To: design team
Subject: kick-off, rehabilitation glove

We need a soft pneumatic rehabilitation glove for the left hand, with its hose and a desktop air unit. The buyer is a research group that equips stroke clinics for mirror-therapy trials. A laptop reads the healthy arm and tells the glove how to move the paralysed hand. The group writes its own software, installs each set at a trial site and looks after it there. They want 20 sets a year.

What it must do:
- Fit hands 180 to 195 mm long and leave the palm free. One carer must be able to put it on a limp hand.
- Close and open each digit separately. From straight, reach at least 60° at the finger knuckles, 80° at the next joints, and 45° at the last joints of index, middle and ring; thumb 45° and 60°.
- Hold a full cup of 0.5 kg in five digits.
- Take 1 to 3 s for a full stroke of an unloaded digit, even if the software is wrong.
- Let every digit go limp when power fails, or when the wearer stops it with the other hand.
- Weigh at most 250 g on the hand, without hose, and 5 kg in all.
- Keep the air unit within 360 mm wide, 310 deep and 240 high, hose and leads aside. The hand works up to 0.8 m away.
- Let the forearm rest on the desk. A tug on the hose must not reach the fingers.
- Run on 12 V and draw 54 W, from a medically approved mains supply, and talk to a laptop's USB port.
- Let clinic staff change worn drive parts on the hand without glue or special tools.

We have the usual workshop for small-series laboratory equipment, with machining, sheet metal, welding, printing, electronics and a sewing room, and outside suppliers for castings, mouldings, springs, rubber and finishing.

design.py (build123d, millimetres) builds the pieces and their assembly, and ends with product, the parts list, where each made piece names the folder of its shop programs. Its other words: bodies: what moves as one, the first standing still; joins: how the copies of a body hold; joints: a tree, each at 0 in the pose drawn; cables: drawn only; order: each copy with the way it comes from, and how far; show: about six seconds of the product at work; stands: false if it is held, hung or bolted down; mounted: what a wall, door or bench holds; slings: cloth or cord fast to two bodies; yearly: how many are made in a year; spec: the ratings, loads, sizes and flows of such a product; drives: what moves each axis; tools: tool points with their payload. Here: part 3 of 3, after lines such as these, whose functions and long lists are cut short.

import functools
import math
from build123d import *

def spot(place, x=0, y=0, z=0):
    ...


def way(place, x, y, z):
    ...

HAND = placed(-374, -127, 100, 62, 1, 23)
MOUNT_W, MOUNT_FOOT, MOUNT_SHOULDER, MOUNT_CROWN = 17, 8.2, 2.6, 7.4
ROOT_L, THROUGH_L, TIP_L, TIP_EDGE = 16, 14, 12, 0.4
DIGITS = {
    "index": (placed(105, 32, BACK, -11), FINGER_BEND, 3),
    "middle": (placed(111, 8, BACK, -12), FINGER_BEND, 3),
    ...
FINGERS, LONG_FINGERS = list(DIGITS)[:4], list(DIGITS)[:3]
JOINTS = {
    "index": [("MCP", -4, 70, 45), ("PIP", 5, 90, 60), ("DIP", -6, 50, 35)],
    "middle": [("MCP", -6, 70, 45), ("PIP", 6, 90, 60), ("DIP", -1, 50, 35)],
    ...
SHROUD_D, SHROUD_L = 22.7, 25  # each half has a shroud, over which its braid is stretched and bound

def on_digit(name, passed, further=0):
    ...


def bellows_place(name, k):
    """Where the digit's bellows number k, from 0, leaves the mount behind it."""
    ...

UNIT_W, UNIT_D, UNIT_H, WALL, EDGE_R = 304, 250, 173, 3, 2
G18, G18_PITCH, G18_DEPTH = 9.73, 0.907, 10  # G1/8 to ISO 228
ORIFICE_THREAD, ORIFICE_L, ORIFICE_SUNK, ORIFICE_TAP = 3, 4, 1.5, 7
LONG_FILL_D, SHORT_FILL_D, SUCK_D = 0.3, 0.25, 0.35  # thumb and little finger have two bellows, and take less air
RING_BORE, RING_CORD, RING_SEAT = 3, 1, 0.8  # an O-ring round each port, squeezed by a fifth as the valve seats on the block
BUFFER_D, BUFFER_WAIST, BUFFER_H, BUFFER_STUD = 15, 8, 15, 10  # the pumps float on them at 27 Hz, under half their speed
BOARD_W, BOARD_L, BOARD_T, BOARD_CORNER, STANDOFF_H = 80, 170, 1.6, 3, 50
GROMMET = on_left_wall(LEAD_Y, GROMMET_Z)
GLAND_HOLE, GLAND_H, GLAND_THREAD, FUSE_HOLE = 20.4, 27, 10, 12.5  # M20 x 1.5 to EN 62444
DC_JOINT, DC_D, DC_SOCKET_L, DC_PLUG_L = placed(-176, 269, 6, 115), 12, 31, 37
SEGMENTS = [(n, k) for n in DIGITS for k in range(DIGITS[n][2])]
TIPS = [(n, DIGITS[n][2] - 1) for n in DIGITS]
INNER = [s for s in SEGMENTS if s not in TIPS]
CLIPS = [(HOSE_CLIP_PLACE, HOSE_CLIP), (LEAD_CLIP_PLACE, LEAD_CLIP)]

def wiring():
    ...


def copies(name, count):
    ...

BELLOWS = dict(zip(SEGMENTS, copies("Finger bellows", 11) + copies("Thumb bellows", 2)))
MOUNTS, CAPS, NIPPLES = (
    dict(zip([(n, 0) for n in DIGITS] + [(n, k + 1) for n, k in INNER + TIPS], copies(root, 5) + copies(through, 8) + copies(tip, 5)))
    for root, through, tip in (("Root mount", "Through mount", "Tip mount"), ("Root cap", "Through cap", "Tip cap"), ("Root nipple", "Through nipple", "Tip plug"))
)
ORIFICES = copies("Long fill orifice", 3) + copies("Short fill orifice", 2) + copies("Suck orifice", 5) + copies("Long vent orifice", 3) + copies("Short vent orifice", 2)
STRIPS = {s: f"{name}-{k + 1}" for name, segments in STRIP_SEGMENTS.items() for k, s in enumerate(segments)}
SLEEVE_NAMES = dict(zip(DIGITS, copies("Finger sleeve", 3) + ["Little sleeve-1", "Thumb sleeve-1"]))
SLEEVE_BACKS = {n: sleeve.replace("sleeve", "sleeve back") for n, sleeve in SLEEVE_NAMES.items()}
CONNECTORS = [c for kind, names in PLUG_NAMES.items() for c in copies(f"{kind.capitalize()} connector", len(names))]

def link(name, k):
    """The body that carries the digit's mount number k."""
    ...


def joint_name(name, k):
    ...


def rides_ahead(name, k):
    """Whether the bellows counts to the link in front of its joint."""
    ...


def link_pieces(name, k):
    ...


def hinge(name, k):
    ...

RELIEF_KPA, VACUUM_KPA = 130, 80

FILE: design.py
# What a bellows gives about the wearer's joint, after its folds, its outward bow and the stretch of strip and strap have taken their share:
# at 120 kPa a finger closes with 0.24, 0.18 and 0.10 N m at 50, 70 and 90 degrees of curl, and the thumb with 0.17 and 0.12 at 50 and 70;
# by vacuum a straight finger is held open with 0.22 N m, and a straight thumb with 0.13.
RATED = {50: 0.11, 70: 0.11, 90: 0.09}  # N m on a hand, either way and over the whole range, by degrees of curl
FINGER_PEAK, THUMB_PEAK = 0.35, 0.22  # when the relief valve opens, with the joint held as worn


def drive(name, k):
    """A digit's bellows share one chamber."""
    by = [MOUNTS[name, k], BELLOWS[name, k]] if rides_ahead(name, k) else [BELLOWS[name, k], MOUNTS[name, k + 1]]
    _, _, full, speed = JOINTS[name][k]
    entry = {"joint": joint_name(name, k), "by": by, "rated": RATED[full], "peak": FINGER_PEAK if name in FINGERS else THUMB_PEAK, "speed": speed}
    return entry | ({"with": joint_name(name, k - 1)} if k else {})


def gesture(seconds, **shares):
    return {"move": {joint_name(n, k): round(shares[n] * JOINTS[n][k][2] - DIGITS[n][1]) for n, k in SEGMENTS if n in shares}, "seconds": seconds}


def made(folder, material, finish, **more):
    return {"folder": folder, "material": material, "finish": finish, **more}


def bought(name, material, finish, grams, **more):
    return {"bought": name, "material": material, "finish": finish, "grams": grams, **more}


def thread(male, d, pitch, z0, z1):
    return {"male": male, "d": d, "pitch": pitch, "from": [0, 0, z0], "to": [0, 0, z1]}


def put(names, start, travel):
    return {"put": names if isinstance(names, list) else [names], "from": start, "travel": travel}


def in_place(name, how):
    return {"put": [name], "in_place": how}


def chain(name):
    """Bellows and nipples are pushed together from the tip back, and leak-tested; the chain is laid into its sewn-on bases, and the caps snap over it."""
    count = DIGITS[name][2]
    back = lambda k: way(on_digit(name, k), 0, 0, -1)
    steps = [{"put": [NIPPLES[name, count]]}]
    for k in reversed(range(count)):
        steps += [put(BELLOWS[name, k], way(on_digit(name, k + 1), -1, 0, 0), 10), put(NIPPLES[name, k], way(bellows_place(name, k), -1, 0, 0), 10)]
    bases, caps = ([put(part[name, k], back(k), 12) for k in range(count + 1)] for part in (MOUNTS, CAPS))
    return [*bases, {"group": name + " actuator", "steps": steps}, put(f"@{name} actuator", back(count / 2), 30), *caps]


def digit_cloth(name):
    steps = [put(STRIPS[name, k], way(on_digit(name, k + 0.5), 0, 0, -1), 10) for k in range(DIGITS[name][2])]
    return steps + [put(panel[name], way(on_digit(name, DIGITS[name][2] - 0.5), 0, 0, 1), 15) for panel in (SLEEVE_BACKS, SLEEVE_NAMES)]


BLACK, BLUE, IVORY = "black fabric", "#0a4fb4 fabric", "#ebe8c6 paint"
M5_STUD, G18_STUD = [thread(True, 5, 0.8, 0, -4)], [thread(True, G18, G18_PITCH, 0, -6)]
STOP_BUTTON, ROCKER = "emergency stop station 68 x 68, 40 mm head, twist release, 1 NC, 6 A", "snap-in rocker switch 21 x 15 for a 19.2 x 13 cut-out, 1-pole, 10 A"
FUSE_HOLDER, SERIAL = "panel fuse holder 5 x 20 with T5A fuse", "USB to RS-485 converter, isolated, 5 V 0.3 W"
SHUT_VALVE, OPEN_VALVE = (f"solenoid valve 2/2 normally {rest}, balanced poppet, tight both ways from -100 to 300 kPa, 15 mm, manifold mount, coded foot, keyed plug, 12 V 1.5 W" for rest in ("closed", "open"))
GLAND, QUICK_COUPLING = "cable gland M20 x 1.5 with locknut, for cable of 6 to 12 mm", "keyed in-line multi-tube quick coupling, 5 ways, 4 mm barbs, guarded thumb latch, vacuum to 7 bar"
HOSE_P_CLIP, LEAD_P_CLIP = (f"P-clip {clip[0]} mm, band 12 wide, rubber-lined steel, M5 at {clip[1]} mm" for _, clip in CLIPS)
TOP, BELOW, LEFT, RIGHT, FRONT, REAR = [0, 0, 1], [0, 0, -1], [-1, 0, 0], [1, 0, 0], [0, -1, 0], [0, 1, 0]
PALM, HAND_BACK = way(HAND, 0, 0, 1), way(HAND, 0, 0, -1)

product = {
    "name": "Soft pneumatic hand rehabilitation glove with air unit",
    "yearly": 20,
    "pieces": {
        # Body, cuff and anchor are faced neoprene; gusset, sleeves, strips and strap four-way stretch knit; tapes and loop woven
        "Glove body": made("glove_body", "fabric", BLACK),
        "Glove body thumb side": made("glove_body_thumb_side", "fabric", BLACK),
        "Palm binding": made("palm_binding", "fabric", BLACK),
        "Cuff": made("cuff", "fabric", BLACK),
        "Cuff binding": made("cuff_binding", "fabric", BLACK),
        "Flap binding": made("flap_binding", "fabric", BLACK),
        "Cuff hook tape": made("cuff_hook_tape", "fabric", BLACK),
        "Size tag": made("size_tag", "fabric", "#e6e2d4 fabric"),
        "Thumb strap": made("thumb_strap", "fabric", BLUE),
        "Strap hook tape": made("strap_hook_tape", "fabric", BLACK),
        "Strap facing": made("strap_facing", "fabric", BLUE),
        "Hose anchor": made("hose_anchor", "fabric", BLACK),
        "Hose loop": made("hose_loop", "fabric", BLACK),
        "Thumb gusset": made("thumb_gusset", "fabric", BLACK),
        "Knuckle strip": made("knuckle_strip", "fabric", BLACK),
        "Finger strip": made("finger_strip", "fabric", BLACK),
        "Little strip": made("knuckle_strip", "fabric", BLUE),
        "Thumb strip": made("thumb_strip", "fabric", BLACK),
        "Finger tip strip": made("finger_tip_strip", "fabric", BLUE),
        "Thumb tip strip": made("thumb_tip_strip", "fabric", BLUE),
        "Finger sleeve": made("finger_sleeve", "fabric", BLUE),
        "Little sleeve": made("little_sleeve", "fabric", BLUE),
        "Thumb sleeve": made("thumb_sleeve", "fabric", BLUE),
        "Finger sleeve back": made("finger_sleeve_back", "fabric", BLUE),
        "Little sleeve back": made("little_sleeve_back", "fabric", BLUE),
        "Thumb sleeve back": made("thumb_sleeve_back", "fabric", BLUE),
        "Finger bellows": made("finger_bellows", "LDPE", "black plastic", flexible=True),
        "Thumb bellows": made("thumb_bellows", "LDPE", "black plastic", flexible=True),
        "Root mount": made("root_mount", "PA12", "white plastic"),
        "Through mount": made("through_mount", "PA12", "white plastic"),
        "Tip mount": made("tip_mount", "PA12", "white plastic"),
        "Root cap": made("root_cap", "PA12", "white plastic"),
        "Through cap": made("through_cap", "PA12", "white plastic"),
        "Tip cap": made("tip_cap", "PA12", "white plastic"),
        "Root nipple": made("root_nipple", "resin", "white plastic"),
        "Through nipple": made("through_nipple", "resin", "white plastic"),
        "Tip plug": made("tip_plug", "resin", "white plastic"),
        "Tub": made("tub", "PA12", IVORY),
        "Lid": made("lid", "PA12", IVORY),
        "Base plate": made("base_plate", "aluminium 5052-H32", "aluminium"),
        "Pump plate": made("pump_plate", "aluminium 5052-H32", "aluminium"),
        "Pump clamp": made("pump_clamp", "aluminium 5052-H32", "aluminium"),
        "Clamp liner": made("clamp_liner", "foam", "black rubber"),  # self-adhesive EPDM sponge, squeezed by a third
        "Valve block": made("valve_block", "aluminium 6061-T6", "anodised aluminium"),
        "Controller board": made("controller_board", "FR4", "green plastic"),
        "Hose braid": bought("braided polyester sleeving 19 to 24 mm, 0.7 m", "fabric", BLACK, 20),
        "Glove hose braid": bought("braided polyester sleeving 19 to 24 mm, 0.4 m", "fabric", BLACK, 11),
        "Anchor binding": bought("heat-shrink sleeve 25 mm, adhesive-lined, black", "polyolefin", "black plastic", 0.6, flexible=True),
        "Hose collar": bought("heat-shrink sleeve 25 mm, adhesive-lined, blue", "polyolefin", "#0a3cc0 plastic", 2.7, flexible=True),
        "Hose binding": bought("heat-shrink sleeve 30 mm, adhesive-lined, black", "polyolefin", "black plastic", 1.4, flexible=True),
        "Lead sleeve": bought("heat-shrink sleeve 9 mm, adhesive-lined, black", "polyolefin", "black plastic", 0.3, flexible=True),
        "Coupling socket": bought(QUICK_COUPLING, "acetal (POM)", "black plastic", 13),
        "Coupling plug": bought(QUICK_COUPLING, "acetal (POM)", "black plastic", 13),
        "Pressure pump": bought("diaphragm air pump 12 V 15 W, 15 L/min, 200 kPa, with leads", "steel", "dark grey plastic", 280),
        "Vacuum pump": bought(f"diaphragm vacuum pump 12 V 15 W, 15 L/min, -{VACUUM_KPA} kPa, with leads", "steel", "dark grey plastic", 280),
        "Finger valve": bought(SHUT_VALVE, "steel", "black plastic", 32),
        "Finger valve plug": bought(SHUT_VALVE, "PA6", "white plastic", 0.2),
        "Vent valve": bought(OPEN_VALVE, "steel", "grey plastic", 32),
        "Vent valve plug": bought(OPEN_VALVE, "PA6", "white plastic", 0.2),
        **{name: bought(f"orifice screw M3 x 4, bore {bore} mm, size marked, hexagon socket 1.5, with thread sealant", "brass", "brass", 0.15, threads=[thread(True, ORIFICE_THREAD, 0.5, 0, -ORIFICE_L)])
           for name, bore in (("Long fill orifice", LONG_FILL_D), ("Short fill orifice", SHORT_FILL_D), ("Suck orifice", SUCK_D), ("Long vent orifice", LONG_FILL_D), ("Short vent orifice", SHORT_FILL_D))},
        "Pressure sensor": bought("pressure sensor M5, -100 to 200 kPa, 5 V, 0.5 to 4.5 V out", "stainless steel 304", "stainless steel", 8, threads=M5_STUD),
        "Outlet fitting": bought("push-in pneumatic fitting M5, 6 mm tube, straight, 10 bar", "brass", "nickel", 11, threads=M5_STUD),
        "Gallery elbow": bought("push-in elbow G1/8, 6 mm tube, swivelling, 10 bar", "brass", "black plastic", 13, threads=G18_STUD),
        "Relief valve": bought(f"relief valve G1/8, set to {RELIEF_KPA} kPa", "brass", "brass", 22, threads=G18_STUD),
        "Silencer": bought("silencer and intake filter G1/8, sintered polyethylene", "HDPE", "white plastic", 2, threads=G18_STUD),
        "Gallery plug": bought("screw plug DIN908 G1/8, hexagon socket 5, with sealing ring", "steel", "zinc steel", 7, threads=[thread(True, G18, G18_PITCH, 0, -8)]),
        # Steel plates and studs bonded to the silicone are drawn as one with it
        "Buffer": bought("waisted buffer mount 15 x 15 M4, two studs 10 mm, silicone 30 Shore A", "silicone", "black rubber", 7, threads=[thread(True, 4, 0.7, 0, -BUFFER_STUD), thread(True, 4, 0.7, BUFFER_H, BUFFER_H + BUFFER_STUD)]),
        "Foot": bought("rubber foot 15 x 8, screw hole M3, 5 kg", "rubber", "black rubber", 1.6),
        "Standoff": bought(f"brass hexagon spacer {STANDOFF_H} mm, tapped M3 8 deep at both ends", "brass", "brass", 10, threads=[thread(False, 3, 0.5, 0, 8), thread(False, 3, 0.5, STANDOFF_H, STANDOFF_H - 8)]),
        # A header and its plug are drawn as one, without pins; only the header is soldered
        "Valve connector": bought("JST XH header and plug, 6 ways", "PA6", "white plastic", 1),
        "Link connector": bought("JST XH header and plug, 4 ways", "PA6", "white plastic", 0.7),

        "Signal connector": bought("JST XH header and plug, 3 ways", "PA6", "white plastic", 0.5),
        "Pump connector": bought("JST XH header and plug, 2 ways", "PA6", "white plastic", 0.4),
        "Power connector": bought("JST VH header and plug, 2 ways, 10 A", "PA6", "white plastic", 1.2),
        "Stop connector": bought("JST VH header and plug, 3 ways less the middle one, 10 A", "PA6", "white plastic", 1.5),
        "Hose clip": bought(HOSE_P_CLIP, "zinc steel", "zinc steel", 9),
        "Hose clip lining": bought(HOSE_P_CLIP, "rubber", "black rubber", 2.5),
        "Lead clip": bought(LEAD_P_CLIP, "zinc steel", "zinc steel", 4),
        "Lead clip lining": bought(LEAD_P_CLIP, "rubber", "black rubber", 0.7),
        "Grommet": bought("push-in rubber grommet, 8 mm bore, for a 12 mm hole in a 3 mm panel", "rubber", "black rubber", 1),
        "Stop button base": bought(STOP_BUTTON, "PC", "grey plastic", 60),
        "Stop button lid": bought(STOP_BUTTON, "PC", "yellow plastic", 54),
        "Stop button head": bought(STOP_BUTTON, "PA6", "red plastic", 14),
        "Cable gland": bought(GLAND, "PA6", "black plastic", 11, threads=[thread(True, 20, 1.5, -GLAND_THREAD, -0.5)]),
        "Cable gland nut": bought(GLAND, "PA6", "black plastic", 2, threads=[thread(False, 20, 1.5, -WALL - 5, -WALL)]),
        "Power switch": bought(ROCKER, "PA6", "black plastic", 2.8),
        "Power switch rocker": bought(ROCKER, "PA6", "black plastic", 0.9),
        "Fuse holder": bought(FUSE_HOLDER, "PA6", "black plastic", 7, threads=[thread(True, 12, 1, -10, -0.5)]),
        "Fuse holder nut": bought(FUSE_HOLDER, "PA6", "black plastic", 0.5, threads=[thread(False, 12, 1, -WALL - 3, -WALL)]),
        "USB adapter": bought(SERIAL, "ABS", "black plastic", 11),
        "USB adapter lamp": bought(SERIAL, "PC", "red plastic", 0.01),
        "USB adapter plug": bought(SERIAL, "steel", "nickel", 1.5),
        "USB adapter terminals": bought(SERIAL, "PA6", "#2f9a4a plastic", 4),
        "DC socket": bought("inline DC socket 5.5 x 2.5, 8 A", "PVC", "black plastic", 5),
        "DC plug": bought("DC plug 5.5 x 2.5, 8 A", "PVC", "black plastic", 5),
        "Mains adapter": bought("medical desktop power supply, class II, 12 V 7.5 A 90 W, short-circuit proof", "PC", "black plastic", 450),
        "Port O-ring": {"bought": f"ORING {RING_BORE}x{RING_CORD}"},
        "Valve screw": {"bought": "ISO4762 M2.5x14"},
        **{name: {"bought": "ISO7045 M3x6"} for name in ("Foot screw", "Standoff screw", "Board screw")},
        **{name: {"bought": "ISO7045 M4x8"} for name in ("Lid screw", "Plate screw", "Block screw")},  # the lid's to 0.3 N m only, as they clamp through nylon
        "Clamp screw, thread lock": {"bought": "ISO7045 M4x6"},
        "Clip screw": {"bought": "ISO7045 M5x6"},
        **{name: {"bought": "ISO10511 M4"} for name in ("Buffer foot nut", "Buffer top nut")},
        "Foot insert": {"bought": "INSERT M3x4"},
        **{name: {"bought": "INSERT M4x6"} for name in ("Lid insert", "Plate insert")},
        "Clamp nut": {"bought": "CLINCH M4"},
        "Clip nut": {"bought": "CLINCH M5"},
    },
    "bodies": {"ground": [], **{link(n, k + 1): link_pieces(n, k) for n, k in SEGMENTS}},
    "joints": [hinge(*s) for s in SEGMENTS],
    "drives": [drive(*s) for s in SEGMENTS],
    "tools": [{"on": MOUNTS[n, k + 1], "at": spot(on_digit(n, k + 1), TIP_L / 2, 0, MOUNT_FOOT), "payload_kg": 0.1} for n, k in TIPS],  # a full cup of 0.5 kg in five digits
    # Strips, sleeves and strap stretch as the digit moves, a strip by up to half
    "slings": [
        *[[STRIPS[n, k], link(n, k), link(n, k + 1)] for n, k in SEGMENTS],
        *[[panel[n], link(n, k), link(n, k + 1)] for n, k in TIPS for panel in (SLEEVE_BACKS, SLEEVE_NAMES)],
        ["Thumb gusset-1", "ground", link("thumb", 1)], ["Thumb strap-1", "ground", link("thumb", 2)],
    ],
    "joins": [
        *[[BELLOWS[n, k], NIPPLES[n, k + end], "clamp"] for n, k in SEGMENTS for end in (0, 1)],  # the neck is stretched over the barbs, and squeezed between base and cap
        *[[CAPS[place], MOUNTS[place], "snap"] for place in MOUNTS],
        *[[STRIPS[n, k], MOUNTS[n, k + end], "sew"] for n, k in SEGMENTS for end in (0, 1)],
        # The strips are sewn end to end and to the body, so that the cloth runs unbroken from the cuff to each tip
        *[[STRIPS[n, k], STRIPS[n, k + 1], "sew"] for n, k in INNER],
        *[[STRIPS[n, 0], "Glove body-1", "sew"] for n in FINGERS[2:]],
        *[["Glove body thumb side-1", other, "sew"] for other in ("Glove body-1", "Cuff-1", "Thumb gusset-1", STRIPS["index", 0], STRIPS["middle", 0])],
        ["Thumb gusset-1", STRIPS["thumb", 0], "sew"],
        *[[SLEEVE_BACKS[n], other, "sew"] for n, k in TIPS for other in (STRIPS[n, k - 1], STRIPS[n, k], SLEEVE_NAMES[n])],
        *[[SLEEVE_NAMES[n], STRIPS[n, k], "sew"] for n, k in TIPS],
        ["Palm binding-1", "Glove body-1", "sew"],
        *[["Cuff-1", other, "sew"] for other in ("Glove body-1", "Cuff binding-1", "Flap binding-1", "Cuff hook tape-1", "Size tag-1", "Hose anchor-1")],
        *[["Thumb strap-1", other, "sew"] for other in ("Thumb sleeve-1", "Strap hook tape-1", "Strap facing-1")],
        ["Strap hook tape-1", "Cuff-1", "sew"],  # it holds by its hooks in the cuff's nap, as the flap's tape does, and peels off
        *[["Hose loop-1", other, "sew"] for other in ("Hose anchor-1", "Glove hose braid-1")],  # a pull on the hose goes by loop and pad to the cuff, and not to the mounts
        ["Hose braid-1", "Coupling plug-1", "press"], ["Glove hose braid-1", "Coupling socket-1", "press"],  # on the shrouds, under the bindings
        *[[sleeve, "Hose braid-1", "press"] for sleeve in ("Hose binding-1", "Hose collar-1")],  # these and the glove's are shrunk on, and stuck by their lining
        *[[sleeve, "Glove hose braid-1", "press"] for sleeve in ("Hose binding-2", "Anchor binding-1")],
        ["Hose clip lining-1", "Hose collar-1", "clamp"],
        ["Lead clip lining-1", "Lead sleeve-1", "clamp"],
        *[[c, "Tub-1", "press"] for c in copies("Foot insert", 4) + copies("Plate insert", 6)],  # these and the lid's are knurled, and set hot
        *[[c, "Lid-1", "press"] for c in copies("Lid insert", 4)],
        *[[c, "Pump plate-1", "press"] for c in copies("Clamp nut", 4)],
        *[[c, "Base plate-1", "press"] for c in copies("Clip nut", 2)],
        *[[c, "Controller board-1", "solder"] for c in CONNECTORS],
        *[[f"Clamp liner-{k}", f"Pump clamp-{k}", "glue"] for k in (1, 2)],
        ["Clamp liner-1", "Pressure pump-1", "clamp"],
        ["Clamp liner-2", "Vacuum pump-1", "clamp"],
        ["Power switch-1", "Tub-1", "snap"],
    ],
    # Supply: 12 V 7.5 A from the mains adapter, by the DC socket, the T5A fuse and the rocker switch to J1; 4.5 A running, and 7.1 A for a tenth of a second if both pumps start at once with every valve on.
    # Drive rail: 12 V, 4.4 A running, from J1 through the stop button's contact (J2, a cord of 2 x 0.75 mm2); when it opens, the pumps stop and the vents fall open, until the computer starts anew.
    # Logic rail: 5 V 0.1 A from the board's regulator, behind a diode and 220 uF of its own, for the microcontroller, the RS-485 driver and the five sensors.
    # Pumps, 1.25 A each and 6 A if stalled on the bare rail: one DRV8871 each, which chops at 2.4 A, and a T2A fuse, on J4 and J5 (3 A). The controller stops a pump that builds no pressure in 2 s.
    # Valves, 0.125 A each: one MOSFET each, fill, suck and vent of one digit on each of J11 to J15.
    # Sensors: one analogue input each, J21 to J25, three-core lead. Computer: RS-485 A, B and ground from the USB adapter to J3.
    "cables": wiring(),
    # Tubes and wires go in with the sleeves that bind them, before the board; the cloth is sewn over its lasts
    "order": [
        {"put": ["Tub-1"]},
        put(copies("Plate insert", 6), TOP, 10), put(copies("Foot insert", 4), BELOW, 8), put(copies("Foot", 4), BELOW, 10), put(copies("Foot screw", 4), BELOW, 15),
        {"group": "valve bank", "steps": [
            {"put": ["Valve block-1"]},
            put(ORIFICES, TOP, 10), put(copies("Port O-ring", 30), TOP, 10), put(copies("Finger valve", 10) + copies("Vent valve", 5), TOP, 20), put(copies("Valve screw", 30), TOP, 50),
            put(copies("Finger valve plug", 10) + copies("Vent valve plug", 5), TOP, 8),
            put(copies("Outlet fitting", 5), LEFT, 10), put(copies("Pressure sensor", 5) + ["Silencer-1"], RIGHT, 10),
            put("Gallery plug-1", FRONT, 12), put(copies("Gallery elbow", 4)[:2], FRONT, 10), put("Gallery elbow-4", REAR, 10), put(["Gallery elbow-3", "Relief valve-1"], REAR, 10),
        ]},
        {"group": "pump set", "steps": [
            {"put": ["Pump plate-1"]},
            put(copies("Clamp nut", 4), BELOW, 5), put(["Pressure pump-1", "Vacuum pump-1"], TOP, 10), put(copies("Clamp liner", 2), TOP, 30), put(copies("Pump clamp", 2), TOP, 40), put(copies("Clamp screw, thread lock", 4), TOP, 15),
        ]},
        {"group": "chassis", "steps": [
            {"put": ["Base plate-1"]},
            put(copies("Clip nut", 2), BELOW, 5), put("@valve bank", TOP, 10), put(copies("Block screw", 4), BELOW, 12),
            put(copies("Buffer", 4), TOP, 12), put(copies("Buffer foot nut", 4), BELOW, 10), put("@pump set", TOP, 60), put(copies("Buffer top nut", 4), TOP, 10),
            put(copies("Standoff", 6), TOP, 10), put(copies("Standoff screw", 6), BELOW, 10),
        ]},
        put("@chassis", TOP, 110), put(copies("Plate screw", 6), TOP, 15),
        put("Grommet-1", way(GROMMET, 0, 0, 1), 10), put(["Lead clip-1", "Lead clip lining-1"], TOP, 100), put(["Hose clip-1", "Hose clip lining-1"], TOP, 20),
        in_place("Lead sleeve-1", "threaded"), in_place("Hose collar-1", "threaded"), in_place("Hose braid-1", "threaded"), put(copies("Clip screw", 2), TOP, 15),
        put(["Power switch-1", "Power switch rocker-1"], REAR, 25), put("Fuse holder-1", REAR, 40), put("Fuse holder nut-1", FRONT, 32),
        put("Cable gland-1", REAR, 15), put("Cable gland nut-1", FRONT, 10),
        {"group": "controller", "steps": [{"put": ["Controller board-1"]}, put(CONNECTORS, TOP, 10)]},
        put("@controller", TOP, 50), put(copies("Board screw", 6), TOP, 10),
        {"group": "lid", "steps": [{"put": ["Lid-1"]}, put(copies("Lid insert", 4), BELOW, 10)]},
        put("@lid", TOP, 30), put(copies("Lid screw", 4), BELOW, 115),
        in_place("Hose binding-1", "threaded"), put("Coupling plug-1", LEFT, SHROUD_L + 5),
        {"group": "glove", "steps": [
            {"put": ["Glove body-1"]}, put("Glove body thumb side-1", way(HAND, 0, 1, 0), 10),
            in_place("Palm binding-1", "wound"), in_place("Cuff-1", "wound"), in_place("Cuff binding-1", "wound"), put("Cuff hook tape-1", way(HAND, -1, 0, 0), 35), put(["Size tag-1", "Flap binding-1"], PALM, 10),
            put("Hose anchor-1", HAND_BACK, 10), put("Hose loop-1", HAND_BACK, 10),
            in_place("Glove hose braid-1", "threaded"), put("Anchor binding-1", way(HAND, 1, 0, 0), 20), in_place("Hose binding-2", "threaded"), put("Coupling socket-1", RIGHT, SHROUD_L + 5),
            put("Thumb gusset-1", way(bellows_place("thumb", 0), 0, 0, -1), 15),
            *[step for n in DIGITS for step in digit_cloth(n)],
            put("Strap hook tape-1", PALM, 10), put("Thumb strap-1", PALM, 20), put("Strap facing-1", PALM, 10),
            *[step for n in DIGITS for step in chain(n)],
        ]},
        put("@glove", LEFT, 20),
        {"group": "stop", "steps": [{"put": ["Stop button base-1"]}, put("Cable gland-2", REAR, 15), put("Cable gland nut-2", FRONT, 10), put(["Stop button lid-1", "Stop button head-1"], TOP, 10)]},
        put("@stop", TOP, 10),
        put(["USB adapter-1", "USB adapter lamp-1", "USB adapter plug-1", "USB adapter terminals-1"], TOP, 10), put("DC socket-1", TOP, 10), put("Mains adapter-1", TOP, 10), put("DC plug-1", way(DC_JOINT, 1, 0, 0), 15),
    ],
    "show": [
        gesture(0.8, thumb=0, index=0, middle=0, ring=0, little=0),  # open hand
        gesture(1.8, thumb=0.4, index=0.65, middle=0.85, ring=0.85, little=0.85),  # grasp
        gesture(2, thumb=0.9, index=0, middle=0),  # two fingers
        gesture(2, thumb=0.65, index=0.55, ring=0, little=0),  # pinch: the tips meet
    ],
    "stands": False,
    "mounted": ["Cuff-1"],  # the wearer's wrist holds the glove; the air unit stands on its feet
    "spec": {
        "grams": 3920,
        "volts": 12, "watts": 54,  # with every valve and both pumps on
        "loads": [{"in": name, "bar": RELIEF_KPA / 100} for name in ("Finger bellows-1", "Thumb bellows-1", "Valve block-1")],
        "flows": [{"of": "air", "bar": RELIEF_KPA / 100, "in": spot(bellows_place(n, 0), 1 - ROOT_L), "out": spot(on_digit(n, k + 0.5)), "bore": 2} for n, k in TIPS],
    },
}
